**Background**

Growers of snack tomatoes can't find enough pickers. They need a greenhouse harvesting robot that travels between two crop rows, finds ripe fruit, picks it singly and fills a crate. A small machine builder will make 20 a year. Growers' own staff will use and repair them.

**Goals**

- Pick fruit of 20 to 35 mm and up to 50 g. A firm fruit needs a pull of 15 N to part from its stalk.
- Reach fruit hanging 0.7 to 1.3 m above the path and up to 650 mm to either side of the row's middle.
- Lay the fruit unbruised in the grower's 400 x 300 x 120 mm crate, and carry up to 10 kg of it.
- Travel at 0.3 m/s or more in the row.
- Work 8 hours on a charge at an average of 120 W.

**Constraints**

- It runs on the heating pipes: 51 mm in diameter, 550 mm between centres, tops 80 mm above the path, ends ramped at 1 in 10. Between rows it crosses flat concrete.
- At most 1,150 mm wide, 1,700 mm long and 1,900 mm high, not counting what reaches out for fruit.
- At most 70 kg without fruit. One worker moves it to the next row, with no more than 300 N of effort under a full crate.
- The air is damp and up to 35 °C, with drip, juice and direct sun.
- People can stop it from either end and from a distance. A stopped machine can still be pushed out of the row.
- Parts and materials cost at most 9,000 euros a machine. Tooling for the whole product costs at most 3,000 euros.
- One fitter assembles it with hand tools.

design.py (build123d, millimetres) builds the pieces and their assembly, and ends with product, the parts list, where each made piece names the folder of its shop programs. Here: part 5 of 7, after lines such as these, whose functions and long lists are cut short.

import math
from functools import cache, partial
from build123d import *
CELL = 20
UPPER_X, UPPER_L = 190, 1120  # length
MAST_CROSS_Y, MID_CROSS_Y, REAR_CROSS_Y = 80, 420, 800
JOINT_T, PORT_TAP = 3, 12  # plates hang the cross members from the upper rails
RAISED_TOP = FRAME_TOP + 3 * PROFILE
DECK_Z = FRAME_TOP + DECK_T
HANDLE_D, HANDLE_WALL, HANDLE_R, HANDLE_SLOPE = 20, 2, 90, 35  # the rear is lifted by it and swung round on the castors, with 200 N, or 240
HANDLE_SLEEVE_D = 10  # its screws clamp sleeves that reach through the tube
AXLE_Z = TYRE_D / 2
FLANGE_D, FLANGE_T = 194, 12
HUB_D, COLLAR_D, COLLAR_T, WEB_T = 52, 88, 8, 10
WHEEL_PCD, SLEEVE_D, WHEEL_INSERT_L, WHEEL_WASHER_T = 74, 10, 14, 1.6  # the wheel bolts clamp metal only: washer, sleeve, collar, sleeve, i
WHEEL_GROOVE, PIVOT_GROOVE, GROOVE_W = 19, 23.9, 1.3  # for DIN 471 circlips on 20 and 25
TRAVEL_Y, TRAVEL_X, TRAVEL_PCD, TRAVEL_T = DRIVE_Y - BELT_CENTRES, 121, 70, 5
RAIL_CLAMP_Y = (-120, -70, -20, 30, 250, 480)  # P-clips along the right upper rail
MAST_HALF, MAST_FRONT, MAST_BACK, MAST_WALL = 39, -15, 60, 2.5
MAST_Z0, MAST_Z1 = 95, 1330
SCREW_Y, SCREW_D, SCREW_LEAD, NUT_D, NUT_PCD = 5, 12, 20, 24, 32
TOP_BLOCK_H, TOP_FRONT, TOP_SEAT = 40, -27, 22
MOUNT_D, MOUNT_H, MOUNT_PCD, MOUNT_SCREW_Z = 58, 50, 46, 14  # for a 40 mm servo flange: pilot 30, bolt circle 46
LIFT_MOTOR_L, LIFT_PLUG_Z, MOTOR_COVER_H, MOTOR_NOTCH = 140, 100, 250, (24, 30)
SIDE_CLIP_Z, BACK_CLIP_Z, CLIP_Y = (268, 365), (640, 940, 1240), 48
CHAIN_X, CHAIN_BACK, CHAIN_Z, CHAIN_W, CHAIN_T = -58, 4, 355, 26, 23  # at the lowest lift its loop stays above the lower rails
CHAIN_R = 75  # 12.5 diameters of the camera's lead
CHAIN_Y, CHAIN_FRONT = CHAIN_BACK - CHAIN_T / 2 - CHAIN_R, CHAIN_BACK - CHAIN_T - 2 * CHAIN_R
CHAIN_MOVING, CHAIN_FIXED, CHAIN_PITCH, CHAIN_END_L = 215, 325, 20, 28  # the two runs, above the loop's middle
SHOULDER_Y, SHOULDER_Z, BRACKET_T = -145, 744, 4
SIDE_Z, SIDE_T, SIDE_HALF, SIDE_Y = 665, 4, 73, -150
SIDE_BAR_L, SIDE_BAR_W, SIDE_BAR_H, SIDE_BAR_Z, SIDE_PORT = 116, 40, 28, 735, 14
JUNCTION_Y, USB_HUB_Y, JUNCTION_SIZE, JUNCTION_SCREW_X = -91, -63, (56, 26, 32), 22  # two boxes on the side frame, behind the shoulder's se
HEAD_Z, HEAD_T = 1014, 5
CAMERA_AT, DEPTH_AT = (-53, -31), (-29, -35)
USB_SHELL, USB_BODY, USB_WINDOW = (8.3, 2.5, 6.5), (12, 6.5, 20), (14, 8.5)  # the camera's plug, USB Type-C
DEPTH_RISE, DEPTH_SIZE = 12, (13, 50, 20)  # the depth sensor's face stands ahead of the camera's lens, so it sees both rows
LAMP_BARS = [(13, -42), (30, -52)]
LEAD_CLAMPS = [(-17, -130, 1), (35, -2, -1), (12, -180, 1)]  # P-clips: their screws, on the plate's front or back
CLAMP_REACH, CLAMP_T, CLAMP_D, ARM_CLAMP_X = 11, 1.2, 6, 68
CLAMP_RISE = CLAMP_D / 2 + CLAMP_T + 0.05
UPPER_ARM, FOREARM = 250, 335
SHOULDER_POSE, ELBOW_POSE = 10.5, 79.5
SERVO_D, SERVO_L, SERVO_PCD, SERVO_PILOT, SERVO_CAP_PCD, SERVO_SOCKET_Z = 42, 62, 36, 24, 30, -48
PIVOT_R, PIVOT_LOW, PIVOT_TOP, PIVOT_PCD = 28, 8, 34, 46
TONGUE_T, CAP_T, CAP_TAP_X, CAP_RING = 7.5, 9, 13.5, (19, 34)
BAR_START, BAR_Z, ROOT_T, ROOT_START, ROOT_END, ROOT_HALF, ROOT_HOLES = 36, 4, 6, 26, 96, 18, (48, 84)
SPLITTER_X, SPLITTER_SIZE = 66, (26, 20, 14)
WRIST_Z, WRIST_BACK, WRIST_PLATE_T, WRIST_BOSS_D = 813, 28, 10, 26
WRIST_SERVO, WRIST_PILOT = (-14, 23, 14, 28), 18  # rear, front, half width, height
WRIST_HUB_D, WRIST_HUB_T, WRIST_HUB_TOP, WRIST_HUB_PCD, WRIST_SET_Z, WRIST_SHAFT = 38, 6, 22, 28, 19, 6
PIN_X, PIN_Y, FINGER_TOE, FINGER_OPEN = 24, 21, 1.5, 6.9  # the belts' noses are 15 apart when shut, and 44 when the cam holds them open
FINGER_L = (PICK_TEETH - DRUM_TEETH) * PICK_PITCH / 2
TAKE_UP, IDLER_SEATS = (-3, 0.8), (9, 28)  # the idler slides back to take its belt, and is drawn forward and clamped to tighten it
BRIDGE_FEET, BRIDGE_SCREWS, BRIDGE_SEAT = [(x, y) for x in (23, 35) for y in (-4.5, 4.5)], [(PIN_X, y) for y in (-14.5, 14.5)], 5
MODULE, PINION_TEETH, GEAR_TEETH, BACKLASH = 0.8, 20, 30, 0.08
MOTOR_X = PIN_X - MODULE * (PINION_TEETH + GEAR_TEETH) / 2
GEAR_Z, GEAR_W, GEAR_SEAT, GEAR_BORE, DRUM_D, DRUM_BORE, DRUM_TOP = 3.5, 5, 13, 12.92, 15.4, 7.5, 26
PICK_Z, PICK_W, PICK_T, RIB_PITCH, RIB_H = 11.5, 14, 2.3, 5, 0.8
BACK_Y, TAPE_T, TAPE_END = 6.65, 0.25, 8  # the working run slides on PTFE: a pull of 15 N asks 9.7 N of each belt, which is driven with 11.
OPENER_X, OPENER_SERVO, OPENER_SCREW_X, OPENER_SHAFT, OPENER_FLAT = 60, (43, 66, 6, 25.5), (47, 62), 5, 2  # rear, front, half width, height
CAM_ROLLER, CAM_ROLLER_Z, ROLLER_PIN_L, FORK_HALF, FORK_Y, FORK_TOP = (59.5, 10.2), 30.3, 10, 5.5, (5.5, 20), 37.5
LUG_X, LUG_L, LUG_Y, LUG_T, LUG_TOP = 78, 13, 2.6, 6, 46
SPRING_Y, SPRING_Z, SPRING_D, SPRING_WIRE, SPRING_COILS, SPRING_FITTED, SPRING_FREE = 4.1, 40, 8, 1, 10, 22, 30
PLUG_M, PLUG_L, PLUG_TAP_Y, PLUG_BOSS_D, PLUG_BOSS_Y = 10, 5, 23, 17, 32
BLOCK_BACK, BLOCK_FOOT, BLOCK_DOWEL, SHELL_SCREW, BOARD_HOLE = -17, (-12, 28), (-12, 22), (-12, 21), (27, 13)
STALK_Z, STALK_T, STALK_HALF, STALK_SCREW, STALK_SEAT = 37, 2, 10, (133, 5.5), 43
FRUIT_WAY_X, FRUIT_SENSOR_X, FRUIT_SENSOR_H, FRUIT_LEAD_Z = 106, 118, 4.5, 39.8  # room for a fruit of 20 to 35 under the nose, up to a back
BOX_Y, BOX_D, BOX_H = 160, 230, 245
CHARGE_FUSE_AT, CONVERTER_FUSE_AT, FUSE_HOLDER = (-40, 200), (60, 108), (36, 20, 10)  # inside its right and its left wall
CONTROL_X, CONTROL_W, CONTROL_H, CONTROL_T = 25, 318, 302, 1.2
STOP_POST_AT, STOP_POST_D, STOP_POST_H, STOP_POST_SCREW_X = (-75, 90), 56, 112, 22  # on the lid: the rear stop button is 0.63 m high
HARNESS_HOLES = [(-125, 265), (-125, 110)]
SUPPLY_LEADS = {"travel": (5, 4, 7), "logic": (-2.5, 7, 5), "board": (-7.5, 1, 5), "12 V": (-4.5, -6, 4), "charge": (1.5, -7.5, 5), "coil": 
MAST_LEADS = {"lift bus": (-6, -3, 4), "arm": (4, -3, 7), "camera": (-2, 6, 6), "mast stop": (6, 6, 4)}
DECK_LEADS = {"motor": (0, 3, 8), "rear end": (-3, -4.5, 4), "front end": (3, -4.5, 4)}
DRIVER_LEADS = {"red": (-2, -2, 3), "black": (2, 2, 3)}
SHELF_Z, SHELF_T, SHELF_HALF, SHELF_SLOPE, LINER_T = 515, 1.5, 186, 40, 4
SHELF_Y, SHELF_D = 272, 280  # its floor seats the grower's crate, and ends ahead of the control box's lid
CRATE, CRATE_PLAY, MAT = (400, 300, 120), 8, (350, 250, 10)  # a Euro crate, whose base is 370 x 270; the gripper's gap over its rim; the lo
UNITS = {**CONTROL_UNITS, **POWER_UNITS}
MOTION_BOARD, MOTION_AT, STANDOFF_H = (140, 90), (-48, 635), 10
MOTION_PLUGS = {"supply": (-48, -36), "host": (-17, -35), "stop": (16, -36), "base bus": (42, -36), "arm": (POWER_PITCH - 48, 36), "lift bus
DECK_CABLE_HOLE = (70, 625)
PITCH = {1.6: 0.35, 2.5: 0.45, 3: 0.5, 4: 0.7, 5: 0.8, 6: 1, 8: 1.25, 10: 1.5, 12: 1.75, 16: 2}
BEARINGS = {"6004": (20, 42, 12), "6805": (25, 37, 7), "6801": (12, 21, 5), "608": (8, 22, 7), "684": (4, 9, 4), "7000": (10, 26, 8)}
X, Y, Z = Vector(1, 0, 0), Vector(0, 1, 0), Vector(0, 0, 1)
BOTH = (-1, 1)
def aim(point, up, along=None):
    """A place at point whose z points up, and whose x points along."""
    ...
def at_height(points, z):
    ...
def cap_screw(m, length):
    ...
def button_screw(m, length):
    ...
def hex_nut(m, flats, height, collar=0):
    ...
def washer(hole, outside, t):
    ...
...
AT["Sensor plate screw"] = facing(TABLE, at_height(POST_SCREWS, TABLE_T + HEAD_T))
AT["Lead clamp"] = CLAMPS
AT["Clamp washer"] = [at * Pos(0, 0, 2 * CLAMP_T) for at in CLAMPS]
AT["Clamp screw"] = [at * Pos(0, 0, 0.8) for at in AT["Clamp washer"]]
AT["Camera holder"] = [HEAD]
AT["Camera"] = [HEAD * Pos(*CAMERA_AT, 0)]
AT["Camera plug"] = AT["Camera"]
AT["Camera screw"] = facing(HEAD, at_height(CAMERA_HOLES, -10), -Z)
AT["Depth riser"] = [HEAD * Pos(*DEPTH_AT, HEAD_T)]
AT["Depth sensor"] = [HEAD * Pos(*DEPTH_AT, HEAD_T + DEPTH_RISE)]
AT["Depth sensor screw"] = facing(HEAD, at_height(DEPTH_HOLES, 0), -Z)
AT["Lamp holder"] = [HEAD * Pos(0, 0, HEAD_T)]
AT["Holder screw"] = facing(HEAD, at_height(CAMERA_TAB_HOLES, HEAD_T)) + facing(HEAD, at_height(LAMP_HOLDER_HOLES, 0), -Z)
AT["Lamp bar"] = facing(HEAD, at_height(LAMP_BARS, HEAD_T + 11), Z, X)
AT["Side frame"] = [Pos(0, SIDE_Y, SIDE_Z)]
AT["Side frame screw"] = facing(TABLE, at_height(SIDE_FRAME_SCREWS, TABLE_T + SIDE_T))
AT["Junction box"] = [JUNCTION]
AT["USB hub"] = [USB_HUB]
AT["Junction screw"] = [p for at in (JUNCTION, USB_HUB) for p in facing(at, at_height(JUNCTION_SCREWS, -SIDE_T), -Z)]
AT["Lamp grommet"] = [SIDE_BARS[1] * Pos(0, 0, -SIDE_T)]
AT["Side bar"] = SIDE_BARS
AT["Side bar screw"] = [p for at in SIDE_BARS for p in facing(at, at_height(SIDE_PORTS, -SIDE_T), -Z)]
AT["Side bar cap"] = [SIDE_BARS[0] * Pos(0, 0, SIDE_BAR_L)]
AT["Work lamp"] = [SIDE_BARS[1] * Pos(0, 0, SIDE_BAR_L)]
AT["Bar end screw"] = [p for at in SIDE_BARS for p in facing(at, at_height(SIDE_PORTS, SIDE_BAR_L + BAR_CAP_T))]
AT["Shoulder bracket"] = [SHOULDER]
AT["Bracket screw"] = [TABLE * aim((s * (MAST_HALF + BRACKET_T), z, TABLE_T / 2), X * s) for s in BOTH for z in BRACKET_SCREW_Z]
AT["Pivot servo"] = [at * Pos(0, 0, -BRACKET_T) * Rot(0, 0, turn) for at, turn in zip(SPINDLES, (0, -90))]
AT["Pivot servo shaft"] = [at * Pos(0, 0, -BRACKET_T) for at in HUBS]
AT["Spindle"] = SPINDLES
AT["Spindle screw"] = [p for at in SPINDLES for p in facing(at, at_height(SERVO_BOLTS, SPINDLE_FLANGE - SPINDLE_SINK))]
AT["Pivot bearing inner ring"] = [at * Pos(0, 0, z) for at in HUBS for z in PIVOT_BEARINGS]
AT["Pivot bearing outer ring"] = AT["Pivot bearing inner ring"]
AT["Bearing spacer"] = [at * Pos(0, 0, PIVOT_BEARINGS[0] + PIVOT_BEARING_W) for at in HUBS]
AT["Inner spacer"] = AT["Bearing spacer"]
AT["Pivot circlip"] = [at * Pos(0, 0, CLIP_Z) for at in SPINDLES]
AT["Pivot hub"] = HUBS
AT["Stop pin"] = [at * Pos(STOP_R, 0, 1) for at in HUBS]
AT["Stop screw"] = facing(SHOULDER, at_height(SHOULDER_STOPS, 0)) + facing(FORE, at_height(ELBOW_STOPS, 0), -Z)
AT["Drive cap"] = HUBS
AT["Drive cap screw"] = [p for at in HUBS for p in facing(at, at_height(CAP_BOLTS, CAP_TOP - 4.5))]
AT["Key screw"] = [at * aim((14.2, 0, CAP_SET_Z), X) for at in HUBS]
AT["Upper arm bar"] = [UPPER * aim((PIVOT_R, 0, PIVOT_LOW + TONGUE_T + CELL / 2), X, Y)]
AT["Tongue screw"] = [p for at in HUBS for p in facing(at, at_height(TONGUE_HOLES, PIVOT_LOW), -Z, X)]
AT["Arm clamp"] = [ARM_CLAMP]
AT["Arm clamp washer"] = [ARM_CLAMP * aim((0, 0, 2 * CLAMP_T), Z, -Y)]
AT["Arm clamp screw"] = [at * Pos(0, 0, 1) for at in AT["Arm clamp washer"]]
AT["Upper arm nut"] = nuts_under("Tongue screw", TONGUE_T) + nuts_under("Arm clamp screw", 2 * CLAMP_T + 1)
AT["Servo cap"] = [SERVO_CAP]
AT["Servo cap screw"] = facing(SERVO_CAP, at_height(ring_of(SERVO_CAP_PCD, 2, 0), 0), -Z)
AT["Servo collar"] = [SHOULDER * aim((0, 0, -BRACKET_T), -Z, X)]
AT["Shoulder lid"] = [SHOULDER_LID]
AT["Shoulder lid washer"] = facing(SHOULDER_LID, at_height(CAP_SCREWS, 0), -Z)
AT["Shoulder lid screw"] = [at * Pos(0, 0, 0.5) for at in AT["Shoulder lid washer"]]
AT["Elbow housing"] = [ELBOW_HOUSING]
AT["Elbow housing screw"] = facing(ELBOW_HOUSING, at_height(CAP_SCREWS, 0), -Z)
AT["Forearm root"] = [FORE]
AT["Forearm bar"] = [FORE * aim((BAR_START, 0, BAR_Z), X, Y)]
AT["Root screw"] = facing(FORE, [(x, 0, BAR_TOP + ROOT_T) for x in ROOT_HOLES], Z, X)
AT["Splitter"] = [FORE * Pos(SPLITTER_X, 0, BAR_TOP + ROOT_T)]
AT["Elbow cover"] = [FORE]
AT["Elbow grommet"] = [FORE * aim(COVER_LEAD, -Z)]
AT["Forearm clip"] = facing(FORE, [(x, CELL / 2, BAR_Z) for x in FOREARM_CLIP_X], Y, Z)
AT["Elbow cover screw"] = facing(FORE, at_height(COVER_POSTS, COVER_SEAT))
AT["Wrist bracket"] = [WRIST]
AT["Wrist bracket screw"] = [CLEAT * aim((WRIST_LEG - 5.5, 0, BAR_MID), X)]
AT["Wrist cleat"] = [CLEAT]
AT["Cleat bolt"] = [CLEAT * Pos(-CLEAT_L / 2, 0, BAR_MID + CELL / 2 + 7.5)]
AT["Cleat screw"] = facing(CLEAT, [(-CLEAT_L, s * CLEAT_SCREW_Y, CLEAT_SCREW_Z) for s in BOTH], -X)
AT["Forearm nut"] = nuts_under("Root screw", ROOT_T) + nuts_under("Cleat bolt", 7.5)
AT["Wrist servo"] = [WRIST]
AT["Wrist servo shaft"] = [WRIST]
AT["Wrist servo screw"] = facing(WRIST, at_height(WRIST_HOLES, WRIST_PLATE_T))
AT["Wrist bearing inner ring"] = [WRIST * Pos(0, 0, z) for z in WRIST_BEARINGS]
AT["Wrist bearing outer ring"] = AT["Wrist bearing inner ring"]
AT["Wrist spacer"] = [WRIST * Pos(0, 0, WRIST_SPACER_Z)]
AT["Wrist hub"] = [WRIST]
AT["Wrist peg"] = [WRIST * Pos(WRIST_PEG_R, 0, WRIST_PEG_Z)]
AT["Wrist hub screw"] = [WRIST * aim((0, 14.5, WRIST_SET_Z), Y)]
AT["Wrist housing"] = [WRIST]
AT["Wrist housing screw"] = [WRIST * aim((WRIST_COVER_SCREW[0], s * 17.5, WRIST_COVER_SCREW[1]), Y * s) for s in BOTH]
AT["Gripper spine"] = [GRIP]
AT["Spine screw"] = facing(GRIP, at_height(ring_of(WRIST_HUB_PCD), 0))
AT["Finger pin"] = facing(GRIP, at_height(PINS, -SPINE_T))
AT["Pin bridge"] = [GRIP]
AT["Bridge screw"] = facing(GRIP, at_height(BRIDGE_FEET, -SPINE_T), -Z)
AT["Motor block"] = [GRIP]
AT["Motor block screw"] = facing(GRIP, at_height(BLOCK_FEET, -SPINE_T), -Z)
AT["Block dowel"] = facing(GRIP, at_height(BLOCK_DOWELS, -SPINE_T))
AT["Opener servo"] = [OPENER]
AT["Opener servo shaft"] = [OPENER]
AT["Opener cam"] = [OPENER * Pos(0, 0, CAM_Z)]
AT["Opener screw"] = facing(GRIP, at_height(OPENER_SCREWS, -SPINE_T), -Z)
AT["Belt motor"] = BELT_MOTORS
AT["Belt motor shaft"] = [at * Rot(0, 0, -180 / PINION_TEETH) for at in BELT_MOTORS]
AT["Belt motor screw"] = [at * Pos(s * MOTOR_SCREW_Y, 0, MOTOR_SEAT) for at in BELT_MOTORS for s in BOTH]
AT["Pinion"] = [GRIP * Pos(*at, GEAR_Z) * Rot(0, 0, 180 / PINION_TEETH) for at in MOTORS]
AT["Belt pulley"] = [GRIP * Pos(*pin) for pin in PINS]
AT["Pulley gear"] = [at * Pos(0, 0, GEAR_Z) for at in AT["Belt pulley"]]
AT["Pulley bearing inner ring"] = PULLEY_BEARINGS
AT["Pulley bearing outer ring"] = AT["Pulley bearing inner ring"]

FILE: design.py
AT["Pulley spacer"] = [GRIP * Pos(*pin, GEAR_Z + BEARINGS["684"][2]) for pin in PINS]
AT["Near finger"] = FINGERS[:1]
AT["Far finger"] = FINGERS[1:]
AT["Belt idler"] = [at * Pos(FINGER_L, 0, PICK_Z) for at in FINGERS]
AT["Idler bearing inner ring"] = IDLER_BEARINGS
AT["Idler bearing outer ring"] = AT["Idler bearing inner ring"]
AT["Idler spacer"] = [at * Pos(0, 0, BEARINGS["684"][2]) for at in AT["Belt idler"]]
AT["Idler pin"] = AT["Belt idler"]
AT["Idler washer"] = [at * aim((FINGER_L, 0, z), Z * s) for at in FINGERS for s, z in zip(BOTH, IDLER_SEATS)]
AT["Idler screw"] = [at * Pos(0, 0, 0.5) for at in AT["Idler washer"]]
AT["Glide tape"] = [at * Pos(0, -s * (BACK_Y + TAPE_T / 2), PICK_Z) for at, s in zip(FINGERS, BOTH)]
AT["Cam roller inner ring"] = CAM_ROLLERS
AT["Cam roller outer ring"] = CAM_ROLLERS
AT["Roller pin"] = [at * Pos(0, 0, FORK_TOP - CAM_ROLLER_Z - ROLLER_PIN_L) for at in CAM_ROLLERS]
AT["Picking belt"] = [at * Pos(0, 0, PICK_Z) for at in FINGERS]
AT["Gripper board"] = [GRIPPER_BOARD_AT]
AT["Gripper board screw"] = facing(GRIPPER_BOARD_AT, [(s * BOARD_HOLE[0], BOARD_HOLE[1] - GRIPPER_BOARD_Z, 1.6) for s in BOTH])
AT["Gripper shell"] = [GRIP]
AT["Gripper grommet"] = [GRIP * GRIPPER_ENTRY]
AT["Shell screw"] = [GRIP * aim((SHELL_SCREW[0], s * 36, SHELL_SCREW[1]), Y * s) for s in BOTH]
AT["Shell top screw"] = facing(GRIP, at_height(BRIDGE_SCREWS, BRIDGE_TOP + BRIDGE_SEAT))
AT["Finger spring"] = [GRIP * aim((LUG_X, s * SPRING_Y, SPRING_Z), Y * s) for s in BOTH]
AT["Spring screw"] = [at * Pos(0, 0, SPRING_FITTED + PLUG_L) for at in AT["Finger spring"]]
AT["Stalk stop"] = [GRIP * Pos(0, 0, STALK_Z)]
AT["Stalk stop screw"] = facing(GRIP, at_height(STALK_SCREWS, STALK_SEAT))
AT["Fruit sensor"] = [GRIP * Pos(FRUIT_SENSOR_X, 0, STALK_Z)]


# ======== Words for the product

def made(folder, material, finish, **more):
    return {"folder": folder, "material": material, "finish": finish, **more}


def unit(bought, material, finish, grams, *threads, **more):
    return {"bought": bought, "material": material, "finish": finish, "grams": grams, **more, **({"threads": sum(threads, [])} if threads else {})}


def xyz(v):
    return [round(c, 4) for c in Vector(v)]


def thread(d, mouths, way, depth, pitch=None, male=False):
    return [{"male": male, "d": d, "pitch": pitch or PITCH[d], "from": xyz(p), "to": xyz(Vector(p) + way * depth)} for p in mouths]


def spot(frame, *point):
    return xyz((frame * Pos(*point)).position)


def heading(frame, way=Z):
    return xyz((frame * Pos(way)).position - frame.position)

def every(*names):
    """All copies of a piece; a copy's own name stands for itself."""
    return [copy for name in names for copy in ([f"{name}-{k + 1}" for k in range(len(AT[name]))] if name in AT else [name])]


def share(k, parts, *names):
    """The k-th of so many equal shares of each piece's copies."""
    return [copy for name in names for copy in every(name)[k * len(AT[name]) // parts:(k + 1) * len(AT[name]) // parts]]


def place(copy):
    name, k = copy.rsplit("-", 1)
    return AT[name][int(k) - 1]


def rings(name):
    return name + " inner ring", name + " outer ring"


def put(way, travel, *names):
    return [{"put": every(*names), "from": xyz(way), "travel": travel}]


def route(moves, *names):
    return [{"put": every(*names), "path": [xyz(move) for move in moves]}]


def first(*names):
    return [{"put": every(*names)}]


def fit(travel, *names, way=Z):
    """Steps that bring each copy in along its own way; those that come the same way share a step."""
    steps = {}
    for copy in every(*names):
        steps.setdefault(tuple(c + 0.0 for c in heading(place(copy), way)), []).append(copy)
    return [{"put": sorted(copies, key=lambda copy: place(copy).position.dot(Vector(to))), "from": list(to), "travel": travel} for to, copies in steps.items()]


def slide_in(travel, name):
    """Hammer nuts go in from one end of their slots, the farthest first."""
    along = lambda way: [copy for copy in every(name) if abs(way.dot(Vector(heading(place(copy), X)))) > 0.9]
    return [step for way in (X, -Y) for step in put(way, travel, *sorted(along(way), key=lambda copy: place(copy).position.dot(way)))]


def laid(how, *names):
    return [{"put": every(*names), "in_place": how}]


def group(name, steps):
    return [{"group": name, "steps": steps}]


def hinge(name, on, moves, frame, way=Z, **more):
    return {"name": name, "type": "hinge", "on": on, "moves": moves, "at": xyz(frame.position), "axis": heading(frame, way), **more}


EXTRUDED, SOLID, SHEET, STAINLESS, ACETAL = "aluminium 6063-T6", "aluminium 6061-T6", "aluminium 5052-H32", "stainless steel 303", "acetal (POM)"
SILVER, BLACK, BLUE, DARK_BLUE = "anodised aluminium", "#1c1d1f anodised", "#0a78c8 plastic", "#0f5c9a plastic"
HAMMER_NUT = unit("hammer nut for profile 20, slot 6, M5, steel", "mild steel", "zinc steel", 1, thread(5, [(0, 0, 1.3)], -Z, 4.4))
GUSSET = unit("corner bracket 40 x 40 for profile 20, die-cast", "aluminium A380", "aluminium", 22)
SMALL_CLIP = unit("self-adhesive clip for a 4 mm cable", "PA6", "black plastic", 0.6)
CASTOR = "swivel castor 100 x 32, stem M12 x 42, 80 kg"
IDLER_WHEEL, DRIVE_WHEEL = "solid rubber wheel 230 x 32, smooth, 4 holes on 74, 100 kg", "solid rubber wheel 230 x 56, treaded, 4 holes on 74, 120 kg"
PILLOW = "pillow block UCP204, narrow housing, shaft 20, sealed insert with grub screw"
TRAVEL_MOTOR = "brushless planetary gear motor 24 V 100 W, 20:1, 4 N m, shaft 14 with key, with encoder and power-off brake"
BATTERY_PACK = "sealed LiFePO4 battery 25.6 V 50 Ah, 50 A, IP65, with protection board, thermistor and pole boots"
ENCLOSURE, SWITCH = "ABS enclosure 230 x 118 x 245 with screwed lid, IP65", "battery isolator switch 48 V 100 A, 22 mm"
STOP = "emergency stop mushroom button, 22 mm hole, latching, two NC contacts, 24 V 3 A"
PUSH, SOCKET = "push button for a 22 mm hole, momentary, NO contact, 24 V 3 A", "charging socket for a 22 mm hole, two female contacts of 16 A and two pilot contacts, with a sealing cap that bridges the pilots"
SELECTOR = "selector switch for a 22 mm hole, spring return, two changeover contacts, 24 V 3 A"
PUCK = "puck antenna 46 x 24, 868 MHz and 2.4 GHz, IP67, stud M12 x 1 with nut"
SEAL = "rubber cable entry grommet for a {} mm hole, {} mm panel, pierced to seal and grip each lead"
FUSE = "self-adhesive holder with a blade fuse of {} A, 32 V, and a minus terminal that feeds through"
LIFT_DRIVE = "brushless servo driver 24 V 15 A, CAN, absolute encoder input, brake output, with plug"
GUIDE, LIFT_SCREW = "profile rail and carriage 15, standard, 1000 long, 11.4 kN", "ball screw and nut 12 x 20, thread 1040 long, 3.9 kN"
CHAIN = "cable chain 23 x 26, radius 75, 36 links, with two end brackets that have tie combs and brass inserts M3"
THRUST = "angular contact ball bearing 7000, sealed, 10 x 26 x 8"
LIFT_MOTOR = "servo motor 24 V 160 W, 0.52 N m, 3000 rpm, 40 mm flange, with absolute encoder and power-off brake"
PIVOT_SERVO = "servo actuator 42 mm, 24 V 40 W, strain wave gear 50:1, 5 N m, encoders and CAN driver"
BUS_SERVO = "bus servo 12 V, 300:1, 1.2 N m, absolute encoder and CAN driver"
N20 = "micro metal gear motor N20, 12 V, 298:1, 100 rpm, 0.07 N m, encoder"
MICRO_SERVO = "micro servo 23 x 12 x 25.5, steel gears, 12 V, 0.3 N m, serial bus, absolute encoder, shaft 5 with flat"
SLEEVE, PIN = "aluminium spacer sleeve {} x {}, {} long", "dowel pin ISO 2338, {} h8 x {}, stainless"
SIDES, HANDS = ("left", "right"), ("near", "far")
WHEEL_SET = ("Rail roller", "Rail flange", "Roller insert", "Flange sleeve", "Wheel sleeve", "Wheel washer", "Wheel bolt")
PIVOT_FIXED = ("Pivot servo", "Spindle", "Spindle screw", "Pivot bearing inner ring", "Inner spacer", "Pivot circlip", "Stop screw")


def wheel_steps(k, hub, wheel, tyre, bearings=()):
    """One wheel set, built on the bench."""
    out, (roller, disc, inserts, disc_sleeves, sleeves, washers, bolts) = Vector(heading((IDLERS + DRIVERS)[k])), (share(k, 4, name) for name in WHEEL_SET)
    steps = first(hub)
    for s, n in zip(BOTH, bearings):
        steps += put(out * s, 15, *[f"{ring}-{n}" for ring in rings("Wheel bearing")])
    steps += group(f"roller {k + 1}", first(*roller) + fit(16, *inserts) + fit(10, *disc) + fit(14, *disc_sleeves))
    return steps + put(-out, 100, f"@roller {k + 1}") + put(out, 30, wheel, tyre) + fit(12, *sleeves) + fit(5, *washers) + fit(48, *bolts)


def bearing_in(name, n, way, travel):
    return put(way, travel, *[f"{ring}-{n}" for ring in rings(name)])


def pivot_steps(k):
    """Bearings and spacers go into a hub."""
    up = heading(HUBS[k])
    return bearing_in("Pivot bearing", 2 * k + 1, up, 28) + put(up, 20, f"Bearing spacer-{k + 1}", f"Inner spacer-{k + 1}") + bearing_in("Pivot bearing", 2 * k + 2, up, 10)


def finger_steps(k):
    n, forward, inward = k + 1, Vector(heading(FINGERS[k], X)), Vector(heading(FINGERS[k], Y)) * -BOTH[k]
    steps = []
    for wheel, name, last in (("Belt pulley", "Pulley", put(-Z, 6, f"Pulley gear-{n}")), ("Belt idler", "Idler", put(Z, 15, f"Idler pin-{n}"))):
        steps += group(f"{wheel} {n}", first(f"{wheel}-{n}") + bearing_in(f"{name} bearing", 2 * k + 1, -Z, 6) + put(Z, 20, f"{name} spacer-{n}") + bearing_in(f"{name} bearing", 2 * k + 2, Z, 6) + last)
    return steps + group(f"{HANDS[k]} finger", first(f"{HANDS[k].title()} finger-1") + put(inward, 5, f"Glide tape-{n}") + put(-forward, 25, f"@Belt pulley {n}") + put(forward, 25, f"@Belt idler {n}")
                         + fit(4, *share(k, 2, "Idler washer")) + fit(10, *share(k, 2, "Idler screw")) + bearing_in("Cam roller", n, inward, 12) + fit(12, f"Roller pin-{n}"))


def swung_on(k):
    """A finger goes down its pin wide open, and is swung in under the cam."""
    return [{**put(Z, 50, f"@{HANDS[k]} finger")[0], "turn": {"at": xyz(FINGERS[k].position), "axis": xyz(Z * BOTH[k]), "angle": 10}}]


def stop_steps(n, height):
    """A stop button goes into the top of a housing of that height."""
    return fit(16, f"Stop button body-{n}", f"Stop button head-{n}") + fit(height, f"Stop button nut-{n}", way=-Z) + fit(height, f"Stop button contacts-{n}", way=-Z)

def order():
    frame = (first("Crossbar", "Cross member") + put(Z, 20, "Upper rail") + put(-Z, 20, "Lower rail") + put(Z, 20, "Left raised piece", "Right raised piece")
             + slide_in(UPPER_L, "Frame nut") + fit(10, "Joining plate") + fit(14, "Port screw", "Joining screw") + fit(15, "Gusset", way=X + Z) + fit(12, *every("Gusset screw")[::2])
             + [step for k, (_, a, b) in enumerate(GUSSETS) for s, n in zip(BOTH, (2, 4)) for step in route([Vector(s * a.X, a.Y, a.Z) * 12, b * 30], f"Gusset screw-{4 * k + n}")]
             + group("deck", first("Deck") + fit(5, "Deck nut")) + route([Z * 4, Y * 820], "@deck") + fit(10, "Deck screw"))
    mast = group("ball screw", first("Ball screw", "Ball nut") + put(Z, 900, "Slider") + fit(22, "Ball nut screw") + bearing_in("Low bearing", 1, -Z, 12) + put(-Z, 5, "Screw circlip"))
    mast += group("low block", first("Low block") + fit(12, "Buffer-1")) + group("top block", first("Top block") + fit(12, "Buffer-2")) + group("motor cover", first("Motor cover") + stop_steps(1, MOTOR_COVER_H))
    mast += group("mast", first("Mast body") + fit(5, "Magnet strip") + put(-Y, 80, "Guide rail") + fit(70, "Rail screw") + put(Z, 730, "Guide block") + put(-Y, 60, "@ball screw") + fit(50, "Slider screw")
                  + put(-Z, 240, "@low block") + fit(22, "Low block screw") + put(-Z, 15, "Strip pad-1") + put(Z, 15, "Strip pad-2") + fit(10, "Strip pad screw") + put(-Z, 10, "Mast foot plate") + fit(14, "Foot plate screw")
                  + put(Z, 85, "@top block") + fit(45, "Top block screw") + bearing_in("Thrust bearing", 1, Z, 45) + bearing_in("Thrust bearing", 2, Z, 36) + fit(28, "Lock nut")
                  + fit(30, "Motor mount") + fit(45, "Coupling") + fit(28, "Lift motor", "Lift motor shaft") + fit(205, "Lift motor screw") + put(Z, 195, "@motor cover") + fit(22, "Motor cover screw")
                  + fit(8, "Strip glide") + fit(20, "Cover strip") + fit(10, "Strip clamp") + fit(10, "Strip screw") + fit(12, "Cable clip", "Stop lead clip") + fit(10, "Foot block") + fit(37, "Foot block screw"))
    mast += put(Z, 220, "@mast") + fit(47, "Mast bolt") + fit(5, "Tie washer") + fit(57, "Tie bolt") + fit(15, "Mast gusset", way=X + Z)
    mast += fit(12, *every("Mast gusset screw")[::2]) + fit(45, *every("Mast gusset screw")[1::2])
    gear = fit(10, "Stub block", way=-Y) + fit(18, "Stub block screw") + fit(72, "Stub axle") + fit(30, "Stub washer") + fit(28, "Stub nut") + fit(10, "Rail clamp") + fit(5, "Rail clamp washer") + fit(10, "Rail clamp screw")
    for k, side in enumerate(SIDES):
        n = k + 1
        gear += group(f"{side} idler", wheel_steps(k, f"Idler hub-{n}", f"Idler wheel-{n}", f"Idler tyre-{n}", (2 * k + 1, 2 * k + 2))) + put(X * BOTH[k], 130, f"@{side} idler")
        gear += group(f"{side} driver", wheel_steps(k + 2, f"Drive hub-{n}", f"Drive wheel-{n}", f"Drive tyre-{n}"))
    gear += fit(8, "Wheel circlip") + fit(10, "Bearing pad") + fit(22, "Pad screw") + put(-Z, 60, "Guard filler") + fit(15, "Guard screw-2")
    gear += group("axle", first("Drive axle") + fit(8, "Pulley key") + put(X, 220, "Axle pulley") + fit(10, "Pulley screw-1") + put(-X, 175, "Pillow block-1", "Pillow insert-1")
                  + put(X, 175, "Pillow block-2", "Pillow insert-2") + fit(8, "Insert screw") + fit(8, "Hub key"))
    gear += group("travel drive", first("Travel bracket") + put(-X, 40, "Travel motor", "Travel motor shaft") + fit(14, "Travel motor screw") + fit(30, "Motor pulley") + fit(10, "Pulley screw-2"))
    gear += (put(-Z, 100, "@axle") + put(-Z, 100, "@travel drive") + laid("threaded", "Travel belt") + fit(5, "Pillow washer") + fit(32, "Pillow bolt") + fit(12, "Travel bracket screw")
             + put(-X, 125, "@left driver") + put(X, 125, "@right driver") + fit(5, "Axle cap") + fit(22, "Axle screw") + put(-Z, 100, "Belt guard") + fit(15, "Guard screw-1")
             + fit(30, "Guard washer") + fit(35, "Guard bolt"))
    gear += group("end sensor", first("End sensor plate") + fit(68, "End sensor") + put(-Z, 62, "End sensor nut-1") + put(Z, 20, "End sensor nut-2")) + put(-Z, 60, "@end sensor") + fit(12, "End plate screw")
    gear += group("front sensor", first("Front sensor bracket") + fit(10, "Front sensor") + fit(18, "Front sensor screw")) + put(Y, 20, "@front sensor") + fit(10, "Front bracket screw")
    gear += put(-Z, 10, "Castor plate") + fit(18, "Castor plate screw") + put(-Z, 45, "Castor head", "Castor fork", "Castor wheel", "Castor tyre") + fit(35, "Castor washer") + fit(32, "Castor nut")
    supply = group("power box", first("Power box") + fit(8, "Supply seal", "Driver lead seal", way=-Z))
    supply += group("lid", first("Power box lid") + fit(8, "Lid grommet", way=-Z))
    supply += group("front half", first("Control box front") + fit(5, *share(0, 2, "Clinch nut"))) + group("rear half", first("Control box rear") + fit(5, *share(1, 2, "Clinch nut")))
    supply += group("control box", [{"put": ["@front half"]}] + put(Y, 20, "@rear half") + put(-Z, 45, "Control box step") + fit(8, "Mast lead seal", "Harness seal", way=-Z)
                    + fit(16, "Reset button body", "Reset button head") + fit(16, "Release switch body", "Release switch head") + fit(28, "Charge socket")
                    + route([-Y * 40, Z * 160], "Charge socket nut", "Reset button nut", "Release switch nut") + route([-Y * 25, Z * 110], "Reset button contacts", "Release switch contacts")
                    + fit(14, "Filter fan", "Outlet filter") + fit(10, "Vent screw"))
    supply += group("stop post", first("Stop post") + stop_steps(2, STOP_POST_H))
    supply += group("control lid", first("Control box lid") + put(-Z, 20, "Lid gasket") + fit(8, "Stop post grommet", way=-Z) + put(Z, 10, "@stop post") + fit(15, "Stop post screw") + fit(15, "Antenna") + fit(14, "Antenna nut"))
    supply += group("shelf arm", first("Shelf arm") + fit(5, "Shelf nut")) + group("handle", first("Handle") + fit(22, "Handle sleeve"))
    supply += (fit(8, "Deck grommet", way=-Z) + fit(8, "Standoff") + fit(10, "Motion board") + fit(8, "Motion board screw") + put(Z, 20, "Computer", "Travel driver", "Safety relay", "Radio stop") + fit(12, "Unit screw")
               + put(Z, 130, "@control box") + fit(5, "Control box washer") + fit(14, "Control box screw", "Control box bolt") + fit(10, "Control box nut")
               + put(Z, 25, "@control lid") + fit(5, "Lid seal") + fit(12, "Lid screw") + fit(5, "Floor seal") + put(Z, 330, "@power box")
               + put(Z, 230, "Contactor", "Precharge", "Converter", "Fuse block") + fit(16, "Power unit screw") + route([X * 15, Z * 70], "Isolator") + fit(10, "Isolator bezel") + fit(14, "Isolator knob")
               + route([-X * 2, Z * 45], "Charge fuse") + route([X * 25, Z * 135], "Converter fuse") + put(Z, 80, "@lid")
               + put(Z, 330, "Battery") + fit(12, "Pole boot") + laid("threaded", "Strap") + put(Y, 40, "@shelf arm") + fit(10, "Shelf arm screw") + fit(10, "Shelf") + fit(10, "Shelf screw") + fit(25, "Shelf liner")
               + fit(25, "Landing mat") + put(Y, 130, "@handle") + fit(27, "Handle screw"))
    supply += group("lift driver", first("Lift driver", "Driver plug") + put(-Y, 10, "Driver bracket") + fit(10, "Driver screw")) + put(Z, 140, "@lift driver") + fit(10, "Driver bracket screw")
    carriage = group("camera", first("Camera holder") + fit(35, "Camera") + fit(18, "Camera screw") + fit(20, "Camera plug", way=-Z))
    carriage += group("sensor head", first("Sensor plate") + put(-X, 50, "@camera") + fit(10, "Depth riser", "Lamp holder") + fit(15, "Depth sensor") + fit(15, "Holder screw") + fit(27, "Depth sensor screw") + fit(15, "Lamp bar")
                      + fit(10, "Lead clamp") + fit(5, "Clamp washer") + fit(10, "Clamp screw"))
    carriage += group("side frame", first("Side frame") + fit(8, "Lamp grommet", way=-Z) + fit(10, "Side bar") + fit(14, "Side bar screw") + fit(10, "Side bar cap", "Work lamp") + fit(12, "Bar end screw")
                      + fit(10, "Junction box", "USB hub") + fit(12, "Junction screw"))
    carriage += group("table", first("Table") + fit(5, "Strip shoe", way=-Z) + fit(20, "Shoe screw") + fit(5, "Shoe felt", way=-Z))
    carriage += (put(-Y, 20, "@table") + fit(20, "Table screw") + put(-Y, 30, "@sensor head") + fit(18, "Sensor plate screw") + put(-Y, 30, "@side frame") + fit(14, "Side frame screw")
                 + put(-X, 40, "Chain anchor", "Chain arm") + fit(10, "Chain anchor screw") + fit(12, "Chain arm screw") + put(-X, 160, "Chain end", "Cable chain") + fit(7, "Chain screw"))
    arm = group("shoulder", first("Shoulder bracket") + fit(10, "Servo collar") + put(-Z, 70, "Pivot servo-1", "Pivot servo shaft-1") + fit(48, "Spindle-1") + fit(16, *share(0, 2, "Spindle screw")) + put(-Z, 26, "Servo cap") + fit(10, "Servo cap screw")
                + fit(8, *share(0, 2, "Stop screw")))
    arm += group("upper arm", first("Upper arm bar") + fit(200, *every("Upper arm nut")[:-1], way=X) + fit(50, every("Upper arm nut")[-1], way=-X) + fit(10, "Pivot hub", way=-Z) + fit(14, "Tongue screw") + fit(10, "Stop pin", way=-Z) + pivot_steps(0) + pivot_steps(1)
                 + fit(10, "Arm clamp") + fit(5, "Arm clamp washer") + fit(10, "Arm clamp screw"))
    arm += group("wrist bracket", first("Wrist bracket") + bearing_in("Wrist bearing", 1, Z, 16) + fit(12, "Wrist spacer") + bearing_in("Wrist bearing", 2, Z, 8)) + group("wrist hub", first("Wrist hub") + fit(10, "Wrist peg", way=-Z))
    arm += group("forearm", first("Forearm bar") + fit(280, "Forearm nut", way=X) + fit(20, "Forearm root") + fit(12, "Root screw") + put(Z, 52, "Pivot servo-2", "Pivot servo shaft-2") + fit(48, "Spindle-2")
                 + fit(16, *share(1, 2, "Spindle screw")) + fit(8, *share(1, 2, "Stop screw")) + fit(10, "Splitter") + put(X, 20, "@wrist bracket") + fit(20, "Wrist bracket screw")
                 + put(-Z, 36, "Wrist servo", "Wrist servo shaft") + fit(18, "Wrist servo screw") + put(Z, 22, "@wrist hub") + fit(18, "Wrist hub screw") + fit(15, "Wrist cleat") + fit(20, "Cleat bolt") + fit(27, "Cleat screw")
                 + put(-Z, 40, "Wrist housing") + fit(10, "Wrist housing screw") + fit(10, "Forearm clip"))
    arm += group("elbow cover", first("Elbow cover") + fit(8, "Elbow grommet", way=-Z))
    arm += (put(-Y, 200, "@shoulder") + fit(18, "Bracket screw") + put(Z, 40, "@upper arm") + fit(14, "Pivot circlip-1") + fit(22, "Drive cap-1") + fit(18, *share(0, 2, "Drive cap screw")) + fit(24, "Key screw-1")
            + put(Z, 10, "Shoulder lid") + fit(5, "Shoulder lid washer") + fit(10, "Shoulder lid screw")
            + put(Z, 45, "@forearm") + fit(14, "Pivot circlip-2") + fit(22, "Drive cap-2") + fit(18, *share(1, 2, "Drive cap screw")) + fit(24, "Key screw-2") + put(-Z, 40, "Elbow housing") + fit(10, "Elbow housing screw")
            + put(Z, 80, "@elbow cover") + fit(100, "Elbow cover screw"))
    hand = group("belt drive", first("Motor block") + put(Z, 15, "Belt motor", "Belt motor shaft") + fit(5, "Belt motor screw") + put(-Z, 8, "Pinion") + fit(10, "Gripper board") + fit(8, "Gripper board screw"))
    hand += group("shell", first("Gripper shell") + fit(8, "Gripper grommet", way=-Z) + fit(25, "Stalk stop", way=X) + fit(10, "Stalk stop screw") + put(-Z, 12, "Fruit sensor")) + finger_steps(0) + finger_steps(1)
    hand += group("spine", first("Gripper spine") + fit(8, "Block dowel") + fit(8, "Finger pin") + fit(10, "Opener servo", "Opener servo shaft") + fit(10, "Opener screw") + fit(6, "Opener cam")
                  + swung_on(0) + swung_on(1) + laid("threaded", "Picking belt") + fit(40, "Pin bridge") + fit(12, "Bridge screw"))
    hand += (put(Z, 10, "@spine") + fit(40, "Spine screw") + put(Z, 40, "@belt drive") + fit(15, "Motor block screw")
             + put(Z, 65, "@shell") + fit(28, "Shell top screw") + fit(11, "Shell screw") + fit(32, "Finger spring") + fit(20, "Spring screw"))
    return frame + mast + gear + supply + carriage + arm + hand


TOOL_POINT = spot(GRIP, PIN_X + FINGER_L, 0, PICK_Z + PICK_W / 2)
BELT_SPEED = 100 * 6 * PINION_TEETH / GEAR_TEETH  # degrees a second at the pulleys


def arm_pose(x, y, way):
    """The three pivots' angles from their poses, with the wrist at x, y and the gripper pointing way degrees from x."""
    elbow = math.acos((x ** 2 + (y - SHOULDER_Y) ** 2 - UPPER_ARM ** 2 - FOREARM ** 2) / (2 * UPPER_ARM * FOREARM))
    upper = math.atan2(y - SHOULDER_Y, x) - math.atan2(FOREARM * math.sin(elbow), UPPER_ARM + FOREARM * math.cos(elbow))
    angles = {"shoulder": math.degrees(upper) + 90 - SHOULDER_POSE, "elbow": math.degrees(elbow) - ELBOW_POSE, "wrist": way - math.degrees(upper + elbow)}
    return {joint: round(angle, 1) for joint, angle in angles.items()}


# Forearm and wrist hang beside the crate; only the gripper reaches in over its rim, which the heads of the screws under its spine clear
DROP_POSE = arm_pose(CRATE[0] / 2 + 45, SHELF_Y, 180)
DROP_LIFT = SHELF_Z + SHELF_T + LINER_T + CRATE[2] + CRATE_PLAY - (WRIST_Z + WRIST_HUB_TOP - 2.5)
SWING_LIFT = DROP_LIFT + 70  # here all of the arm is over the rim


# ======== Leads

def on(body, frame, *points, radius=None):
    return [(body, Vector(spot(frame, *p)), radius) for p in points]


def fixed(*points):
    return on("frame", WORLD, *points)


def riding(*points):
    return on("carriage", WORLD, *points)


def lead(d, colour, corners):
    """A cable along straight runs; a corner that has no radius of its own is rounded to four diameters."""
    runs = [b[1] - a[1] for a, b in zip(corners, corners[1:])]
    through = [(*corners[0][:2], runs[0])]
    for k, ((body, corner, radius), before, after) in enumerate(zip(corners[1:], runs, runs[1:])):
        room = min(before.length * (0.49 if k else 0.98), after.length * (0.49 if k < len(runs) - 2 else 0.98))
        back = min((radius or 4 * d) * math.tan(math.radians(before.get_angle(after)) / 2) + 0.5, room)
        through += [(body, corner - before.normalized() * back, before), (body, corner + after.normalized() * back, after)]
    through.append((*corners[-1][:2], runs[-1]))
    return {"d": d, "finish": f"{colour} rubber", "through": [[body, xyz(point), xyz(way.normalized())] for body, point, way in through]}


def off_plug(name, k, z, dx=0):
    """Straight up to the height z from an electrical unit's row of plugs, whose middles lie at k = 0 to 3."""
    length, _, height = UNITS[name][1]
    x, y, _ = foot = spot(UNIT_AT[name], dx, (k - 1.5) * length / 4, height + 8)
    return [foot, (x, y, z)]


def off_board(name, z, dx=0):
    x, y = MOTION_PLUGS[name]
    return [(MOTION_AT[0] + x + dx, MOTION_AT[1] + y, height) for height in (DECK_Z + STANDOFF_H + 9, z)]


def through_wall(name):
    """Out of the power box or over its lid, and into the control box."""
    (x, z), (dx, dz, _) = HARNESS_HOLES[name in SUPPLY_LEADS], {**MAST_LEADS, **SUPPLY_LEADS}[name]
    return [(CONTROL_X + x + dx, y, DECK_Z + z + dz) for y in (MID_CROSS_Y - 60, MID_CROSS_Y + 30)]


def through_chain(dx, top):
    """Up behind the mast, down the chain's fixed run, round its loop, and up its moving run to the height top."""
    x, arch = CHAIN_X + dx, CHAIN_Z + CHAIN_FIXED + 32
    return (fixed((x, 105, 480), (x, 105, arch), (x, CHAIN_Y + CHAIN_R, arch))
            + on("frame", WORLD, *[(x, CHAIN_Y - s * CHAIN_R, CHAIN_Z - CHAIN_R) for s in BOTH], radius=CHAIN_R) + riding((x, CHAIN_Y - CHAIN_R, top)))


def through_deck(name, above, below):
    dx, dy, _ = DECK_LEADS[name]
    return [(DECK_CABLE_HOLE[0] + dx, DECK_CABLE_HOLE[1] - dy, z) for z in (above, below)]


def off_box(box, x, z, dy=0):
    """Straight up to the height z from one of the three sockets on the junction box or the USB hub."""
    foot = spot(box, x, dy, JUNCTION_SIZE[2] + 4)
    return [foot, (*foot[:2], z)]


def along_rail():
    """Through the P-clips of the right upper rail, from the rear forward, and over the joining plates between them."""
    x, z = UPPER_X + CELL + 2 + CLAMP_T, HANDLE_Z - CLAMP_REACH
    way = [(x, y + s * 12, z) for y in RAIL_CLAMP_Y for s in BOTH] + [(x + JOINT_T, y + s * 26, z) for y in (MAST_CROSS_Y, MID_CROSS_Y) for s in BOTH]
    way.sort(key=lambda point: -point[1])
    return [p for k, p in enumerate(way) if k in (0, len(way) - 1) or way[k - 1][0] != way[k + 1][0]]

def leads():
    lid, boots = [spot(POWER_LID, x, y, 0) for x, y in POWER_LID_HOLES], [spot(BATTERY, x, y, BOX_H + 12) for x, y in BATTERY_POLES]
    switch, over = spot(ISOLATOR, 0, 0, -POWER_WALL - 42), DECK_Z + BOX_H + 34
    front, driver = spot(POWER_BOX, POWER_FRONT_HOLE[0], -BOX_D / 2, POWER_FRONT_HOLE[1]), spot(AT["Driver plug"][0], 0, 0, 9)
    side, back, top, plug_y = MAST_HALF + 5.5, MAST_BACK + 5.5, MAST_Z1 + TOP_BLOCK_H, SCREW_Y + 34
    fuse = lambda k, z, dx=0: off_plug("fuse block", k, z, dx)
    link = lambda d, colour, a, b: lead(d, colour, fixed(*off_plug(*a), *off_plug(*b)[::-1]))
    power = [
        lead(6, "black", fixed((boots[0][0] - 22, *boots[0][1:]), (80, boots[0][1], boots[0][2]), (30, lid[0][1], over), (*lid[0][:2], over), (*lid[0][:2], switch[2]), (lid[0][0], *switch[1:]), switch)),
        lead(6, "black", fixed((*boots[1][:2], boots[1][2] + 5), (*boots[1][:2], over + 10), (*lid[1][:2], over + 10), (*lid[1][:2], 370), *fuse(3.25, 330, -3)[::-1])),
        lead(6, "red", fixed(*fuse(0.75, switch[2] - 22)[::-1])),
        link(6, "red", ("fuse block", 1.25, 300), ("contactor", 1, 300)),
        link(6, "red", ("contactor", 2, 305), ("second contactor", 0, 305)),
        link(6, "red", ("second contactor", 1, 335), ("fuse block", 1.75, 335, -3)),
        link(3, "red", ("second contactor", 3, 285, 3), ("precharge", 1, 285, 3)),
        link(4, "black", ("contactor", 3, 285, 3), ("second contactor", 2, 285, 3)),
        link(4, "red", ("fuse block", 1.75, 295, 3), ("converter", 0, 295)),
        *[lead(3, colour, fixed(*fuse(0, front[2] + dz, dz), (front[0] + dz, 142, front[2] + dz), (-178 + dz, 142, front[2] + dz), (-178 + dz, 138, 378 + dz),
                                (driver[0] + dx, driver[1], 380 + dz), (driver[0] + dx, *driver[1:]))) for (colour, (_, dz, _)), dx in zip(DRIVER_LEADS.items(), (-9, -3))],
        lead(7, "black", fixed(*fuse(2.25, 320), (-104, 305, 312), *through_wall("travel"), (-60, 470, 330), *off_plug("travel driver", 0, 330)[::-1])),
        lead(5, "black", fixed(*fuse(2.75, 305, -3), (-116, 310, 303), *through_wall("logic"), (-100, 470, 295), *off_plug("computer", 0, 290, -3)[::-1])),
        lead(5, "black", fixed(*fuse(2.75, 285, 3), (-122, 305, 288), *through_wall("board"), (-118, 490, 288), (-118, 560, 282), *off_board("supply", 266)[::-1])),
        lead(4, "red", fixed(*off_plug("converter", 1, CONVERTER_FUSE.position.Z + 4), spot(CONVERTER_FUSE, -7.5, 4, FUSE_HOLDER[2]))),
        lead(4, "black", fixed(spot(CONVERTER_FUSE, 8, -5, FUSE_HOLDER[2]), *through_wall("12 V"), (-126, 490, 275), (-126, 584, 270), *off_board("supply", 254, -6)[::-1])),
        # The charge lead leaves the isolator's battery terminal, so the robot is charged switched off
        lead(4, "red", fixed((*switch[:2], switch[2] + 6), (-105, switch[1], switch[2] + 7), spot(CHARGE_FUSE, 0, 6, 25), spot(CHARGE_FUSE, 0, 6, FUSE_HOLDER[2]))),
        lead(4, "black", fixed(*fuse(3.25, 290, 3), (-115, 250, 346), spot(CHARGE_FUSE, 10, -36, 5), spot(CHARGE_FUSE, 10, -10, 5))),
        lead(5, "black", fixed(spot(CHARGE_FUSE, -10, -10, 5), spot(CHARGE_FUSE, -10, -110, 5), (-58, 328, 274), (-98.5, 330, 276), *through_wall("charge"), (-70, 490, 305), spot(CHARGE, 0, 0, -90), spot(CHARGE, 0, 0, -26))),
        lead(4, "black", fixed(*off_plug("second contactor", 2, 295, -3), *through_wall("coil"), (-30, 460, 350), *off_plug("safety relay", 0, 350, 3)[::-1])),
        link(4, "black", ("computer", 0, 340, 3), ("safety relay", 0, 340, -3)),
        lead(3, "black", fixed(spot(FAN, -36, 36, -VENT_IN), spot(FAN, -36, 36, -32), *off_plug("radio stop", 0, 322)[::-1])),
    ]
    control = [
        lead(4, "black", fixed(spot(STOPS[0], -8, 19, -35), (-8, 52, top + MOTOR_COVER_H - 35), (-8, 52, top + 32), (-8, back - 1.5, top + 2), (-8, back - 1.5, top - 40), (-CELL, back - 1.5, top - 105),
                               (-CELL, back - 1.5, 440), (-60, 160, 446), (-94, 260, 454), *through_wall("mast stop"), *off_plug("safety relay", 2, 440)[::-1])),
        lead(4, "black", fixed(spot(STOPS[1], 0, 0, -47), spot(STOP_POST, 0, 0, -40), *off_plug("safety relay", 3, 420)[::-1])),
        *[lead(3, "black", fixed(spot(ANTENNA, dx, 0, -12), spot(ANTENNA, dx, 0, -30), *off_plug(*plug)[::-1])) for dx, plug in ((2, ("radio stop", 3, 400)), (-2, ("computer", 2, 400)))],
        link(4, "black", ("radio stop", 1, 330), ("safety relay", 2, 330, 4)),
        lead(4, "black", fixed(spot(RESET, 0, 0, -47), spot(RESET, 0, 0, -75), *off_plug("safety relay", 1, 385, 3)[::-1])),
        lead(4, "black", fixed(spot(RELEASE, 0, 0, -47), spot(RELEASE, 0, 0, -75), *off_plug("travel driver", 1, 370)[::-1])),
        lead(4, "black", fixed(spot(RELEASE, 6, 0, -47), spot(RELEASE, 6, 0, -75), (-40, 500, 350), *off_plug("computer", 0.25, 320, 4)[::-1])),
        lead(3, "black", fixed(spot(CHARGE, -6, 0, -26), spot(CHARGE, -6, 0, -60), *off_plug("safety relay", 3, 350, 4)[::-1])),
        lead(4, "black", fixed(*off_plug("safety relay", 1, 325, -3), (75, 560, 325), *off_board("stop", 300)[::-1])),
        lead(4, "black", fixed(*off_plug("computer", 3, 280), *off_board("host", 280)[::-1])),
        lead(4, "black", fixed(*off_plug("travel driver", 2, 310), *off_board("base bus", 310)[::-1])),
        lead(8, "black", fixed(*off_plug("travel driver", 3, 315), *through_deck("motor", 315, 156), (-95, DECK_CABLE_HOLE[1] - 3, 156), (-95, TRAVEL_Y, AXLE_Z), spot(TRAVEL, 0, 0, -175))),
        lead(4, "black", fixed(*off_board("rear end", 245), *through_deck("rear end", 245, 162), (100, 772, 168), (240, 772, 168), (262, 840, 185), spot(END_SENSOR, 0, 0, 55), spot(END_SENSOR, 0, 0, 22))),
        lead(4, "black", fixed(*off_board("front end", 228), *through_deck("front end", 228, 162), (108, 632, 166), (108, 525, 166), (216, 525, 166), *along_rail(),
                               (222, -165, 199), spot(FRONT_SENSOR, 0, 36, 5.5), spot(FRONT_SENSOR, 0, 10, 5.5))),
        lead(4, "black", fixed(*off_board("lift bus", 440), *through_wall("lift bus")[::-1], (-110, 200, 436), (-100, 140, 436), (-100, 140, RAISED_TOP + 52))),
        lead(7, "black", fixed(spot(LIFT_DRIVER, 35, 20, 25), (-40, 138, 325), (-20, 100, 232), (side, 90, 222), (side, CLIP_Y, 222), (side, CLIP_Y, 385), (side, 70, 415), (CELL, back, 455),
                               (CELL, back, top - 105), (0, back, top - 40), (0, back, top + 2), (0, plug_y, top + 45), (0, plug_y, top + MOUNT_H + LIFT_PLUG_Z))),
        lead(3, "red", fixed((driver[0] + 9, *driver[1:]), (driver[0] + 9, driver[1], 376), (-85, 130, 362), (-40, 138, 332))),
    ]
    head, fore, wrist, grip = (partial(on, body, frame) for body, frame in (("carriage", HEAD), ("forearm", FORE), ("forearm", WRIST), ("gripper", GRIP)))
    left, right, middle = (x + math.copysign(CLAMP_REACH, x) for x, _, _ in LEAD_CLAMPS)  # the leads in the three P-clips
    rise, root, clamped, (bar, other_bar) = HEAD_T + CLAMP_RISE, BAR_TOP + ROOT_T, PIVOT_LOW + TONGUE_T + CELL + CLAMP_RISE, LAMP_BARS
    arm = [
        lead(7, "black", fixed(*off_board("arm", 420), *through_wall("arm")[::-1], (-60, 260, 486)) + through_chain(5, 630) + riding(spot(JUNCTION, 0, 0, -39), spot(JUNCTION, 0, 0, -6))),
        lead(6, "black", fixed(*off_plug("computer", 1, 430), *through_wall("camera")[::-1], (-70, 260, 492)) + through_chain(-5, 614) + riding((CHAIN_X - 5, -105, 614), spot(USB_HUB, 0, 0, -55), spot(USB_HUB, 0, 0, -6))),
        lead(6, "black", riding(*off_box(USB_HUB, 14, 760), (right, -50, 800)) + head((right, -150, -CLAMP_RISE), (right, 42, -CLAMP_RISE), (-62, 42, -CLAMP_RISE), (CAMERA_AT[0], 20, -46), (*CAMERA_AT, -46), (*CAMERA_AT, -USB_BODY[2]))),
        lead(3, "black", riding(*off_box(USB_HUB, 0, 756)) + head((left - 1.5, -220, rise), (left - 1.5, -100, rise), (DEPTH_AT[0], -78, 23), (DEPTH_AT[0], DEPTH_AT[1] - DEPTH_SIZE[1] / 2, 23))),
        lead(3, "black", riding(*off_box(JUNCTION, -14, 722, 3), *off_box(USB_HUB, -14, 722)[::-1])),
        *[lead(1.5, colour, corners) for colour, dz in (("red", 0.8), ("black", -0.8)) for corners in (
            riding(*off_box(JUNCTION, -12, 762, -dz)) + head((left + 1.5, -200, rise + dz), (left + 1.5, -105, rise + dz), (-48, -72, 30 + dz), (-18, -63, 30 + dz), (bar[0] - 14, bar[1] + 4, 19 + dz), (bar[0] - 5, bar[1] + 6, 19 + dz)),
            head((bar[0], bar[1] - 18, 19 + dz), (bar[0], -82, 19 + dz), (other_bar[0], -82, 19 + dz), (other_bar[0], other_bar[1] - 18, 19 + dz)))],
        lead(3, "black", riding(*off_box(JUNCTION, -15, 718, -2), (-32, -112, 718), (-32, -112, 674), (20, -112, 674), (54, SIDE_Y, 674), (54, SIDE_Y, SIDE_BAR_Z), spot(SIDE_BARS[1], 0, 0, SIDE_BAR_L))),
        lead(4, "black", riding(*off_box(JUNCTION, 0, 727)) + on("carriage", SHOULDER, (0, 24, -17), (0, 24, SERVO_SOCKET_Z - BRACKET_T + 4.5))),
        # It twists on the shoulder's axis, is clamped to the upper arm, and twists again on the elbow's axis
        lead(6, "black", riding(*off_box(JUNCTION, 14, 760)) + head((middle, -210, rise), (middle, -80, rise + 20)) + on("carriage", SHOULDER, (0, 0, 190))
             + on("upper arm", UPPER, (2, 1, 68), (50, 1, clamped), (110, 1, clamped), (120, 1, 230)) + fore((*COVER_LEAD[:2], 180), (*COVER_LEAD[:2], 80), (SPLITTER_X, 3, 70), (SPLITTER_X, 3, root + SPLITTER_SIZE[2]))),
        lead(4, "black", fore((SPLITTER_X - 7, -5, root + SPLITTER_SIZE[2]), (SPLITTER_X - 7, -5, BRACKET_T - SERVO_SOCKET_Z), (SERVO_D / 2 + 5, 0, BRACKET_T - SERVO_SOCKET_Z))),
        lead(4, "black", fore((SPLITTER_X + SPLITTER_SIZE[0] / 2, 5, 30), (102, 14, 30), (102, 14, BAR_Z), (FOREARM - 70, 14, BAR_Z)) + wrist((-42, 32, -25.5), (-12, 34, -25.5), (-12, WRIST_SERVO[2], -25.5))),
        # Tied to the cleat; its loop is long enough for the wrist's whole swing, and lies on the side away from the crate
        lead(4, "black", wrist((-12, WRIST_SERVO[2], -20.5), (-12, 34, -20.5), (-45, 24, -20), (-50, 15, 17), (-46, -84, 10), (-54, -84, 32)) + grip((-54, -8, 8), tuple(GRIPPER_ENTRY.position), (-22, -8, 5))),
        lead(3, "black", grip((-22, *GRIPPER_LEADS[1][1:]), (-46, *GRIPPER_LEADS[1][1:]), (-46, 4, 38), (-28, *GRIPPER_LEADS[0][1:]), (-2, *GRIPPER_LEADS[0][1:]), (2, 0, FRUIT_LEAD_Z), (FRUIT_SENSOR_X - 6, 0, FRUIT_LEAD_Z))),
        lead(2, "black", grip((OPENER_SERVO[0], 0, 1.7), (-6, 0, 1.7), (-6, 0, 31), (BLOCK_BACK - 2.5, -24, 34), (BLOCK_BACK - 2.5, -24, 28))),
        *[lead(d, colour, grip((BLOCK_BACK - 2.5, s * (14 + dy), 29), (BLOCK_BACK - 2.5, s * (14 + dy), 34), (-8, s * (PIN_Y + dy), 37.5), (MOTOR_X - 5, s * (PIN_Y + dy), 39)))
          for s in BOTH for d, colour, dy in ((1, "red", 1), (1, "black", -0.2), (2, "white", -2))],
    ]
    return power + control + arm


if __name__ == "__main__":
    assembly = Compound(children=[
        *[at * make_crossbar() for at in AT["Crossbar"]],  # Crossbar
        *[at * make_cross_member() for at in AT["Cross member"]],  # Cross member
        *[at * make_upper_rail() for at in AT["Upper rail"]],  # Upper rail
        *[at * make_lower_rail() for at in AT["Lower rail"]],  # Lower rail
        *[at * make_left_raised_piece() for at in AT["Left raised piece"]],  # Left raised piece
        *[at * make_right_raised_piece() for at in AT["Right raised piece"]],  # Right raised piece
        *[at * make_gusset() for at in AT["Gusset"]],  # Gusset
        *[at * cap_screw(5, 10) for at in AT["Gusset screw"]],  # Gusset screw
        *[at * make_gusset() for at in AT["Mast gusset"]],  # Mast gusset
        *[at * cap_screw(5, 10) for at in AT["Mast gusset screw"]],  # Mast gusset screw
        *[at * make_joining_plate() for at in AT["Joining plate"]],  # Joining plate
        *[at * button_screw(5, 12) for at in AT["Port screw"]],  # Port screw
        *[at * button_screw(5, 8) for at in AT["Joining screw"]],  # Joining screw
        *[at * make_deck() for at in AT["Deck"]],  # Deck
        *[at * button_screw(5, 8) for at in AT["Deck screw"]],  # Deck screw
        *[at * make_handle() for at in AT["Handle"]],  # Handle
        *[at * button_screw(5, 25) for at in AT["Handle screw"]],  # Handle screw
        *[at * washer(5.3, HANDLE_SLEEVE_D, HANDLE_D) for at in AT["Handle sleeve"]],  # Handle sleeve
        *[at * make_castor_plate() for at in AT["Castor plate"]],  # Castor plate
        *[at * cap_screw(5, 16) for at in AT["Castor plate screw"]],  # Castor plate screw
        *[at * make_castor_head() for at in AT["Castor head"]],  # Castor head
        *[at * make_castor_fork() for at in AT["Castor fork"]],  # Castor fork
        *[at * make_castor_wheel() for at in AT["Castor wheel"]],  # Castor wheel
        *[at * make_castor_tyre() for at in AT["Castor tyre"]],  # Castor tyre
        *[at * washer(13, 24, 2.5) for at in AT["Castor washer"]],  # Castor washer
        *[at * hex_nut(12, 18, 10.8, 3.6) for at in AT["Castor nut"]],  # Castor nut
        *[at * make_stub_block() for at in AT["Stub block"]],  # Stub block
        *[at * cap_screw(5, 16) for at in AT["Stub block screw"]],  # Stub block screw
        *[at * make_stub_axle() for at in AT["Stub axle"]],  # Stub axle
        *[at * washer(17, 30, 3) for at in AT["Stub washer"]],  # Stub washer
        *[at * hex_nut(16, 24, 14.8, 4.8) for at in AT["Stub nut"]],  # Stub nut
        *[at * make_idler_hub() for at in AT["Idler hub"]],  # Idler hub
        *[at * inner_ring("6004") for at in AT["Wheel bearing inner ring"]],  # Wheel bearing inner ring
        *[at * outer_ring("6004") for at in AT["Wheel bearing outer ring"]],  # Wheel bearing outer ring
        *[at * circlip(WHEEL_GROOVE, 1.2, 2.6, 4) for at in AT["Wheel circlip"]],  # Wheel circlip
        *[at * make_drive_hub() for at in AT["Drive hub"]],  # Drive hub
        *[at * make_rail_roller() for at in AT["Rail roller"]],  # Rail roller
        *[at * make_rail_flange() for at in AT["Rail flange"]],  # Rail flange
        *[at * make_idler_wheel() for at in AT["Idler wheel"]],  # Idler wheel
        *[at * make_idler_tyre() for at in AT["Idler tyre"]],  # Idler tyre
        *[at * make_drive_wheel() for at in AT["Drive wheel"]],  # Drive wheel
        *[at * make_drive_tyre() for at in AT["Drive tyre"]],  # Drive tyre
        *[at * cap_screw(6, 45) for at in AT["Wheel bolt"]],  # Wheel bolt
        *[at * washer(6.4, 18, WHEEL_WASHER_T) for at in AT["Wheel washer"]],  # Wheel washer
        *[at * washer(6.4, SLEEVE_D, WEB_T) for at in AT["Wheel sleeve"]],  # Wheel sleeve
        *[at * washer(6.4, SLEEVE_D, FLANGE_T) for at in AT["Flange sleeve"]],  # Flange sleeve
        *[at * washer(6, SLEEVE_D, WHEEL_INSERT_L) for at in AT["Roller insert"]],  # Roller insert
        *[at * make_drive_axle() for at in AT["Drive axle"]],  # Drive axle
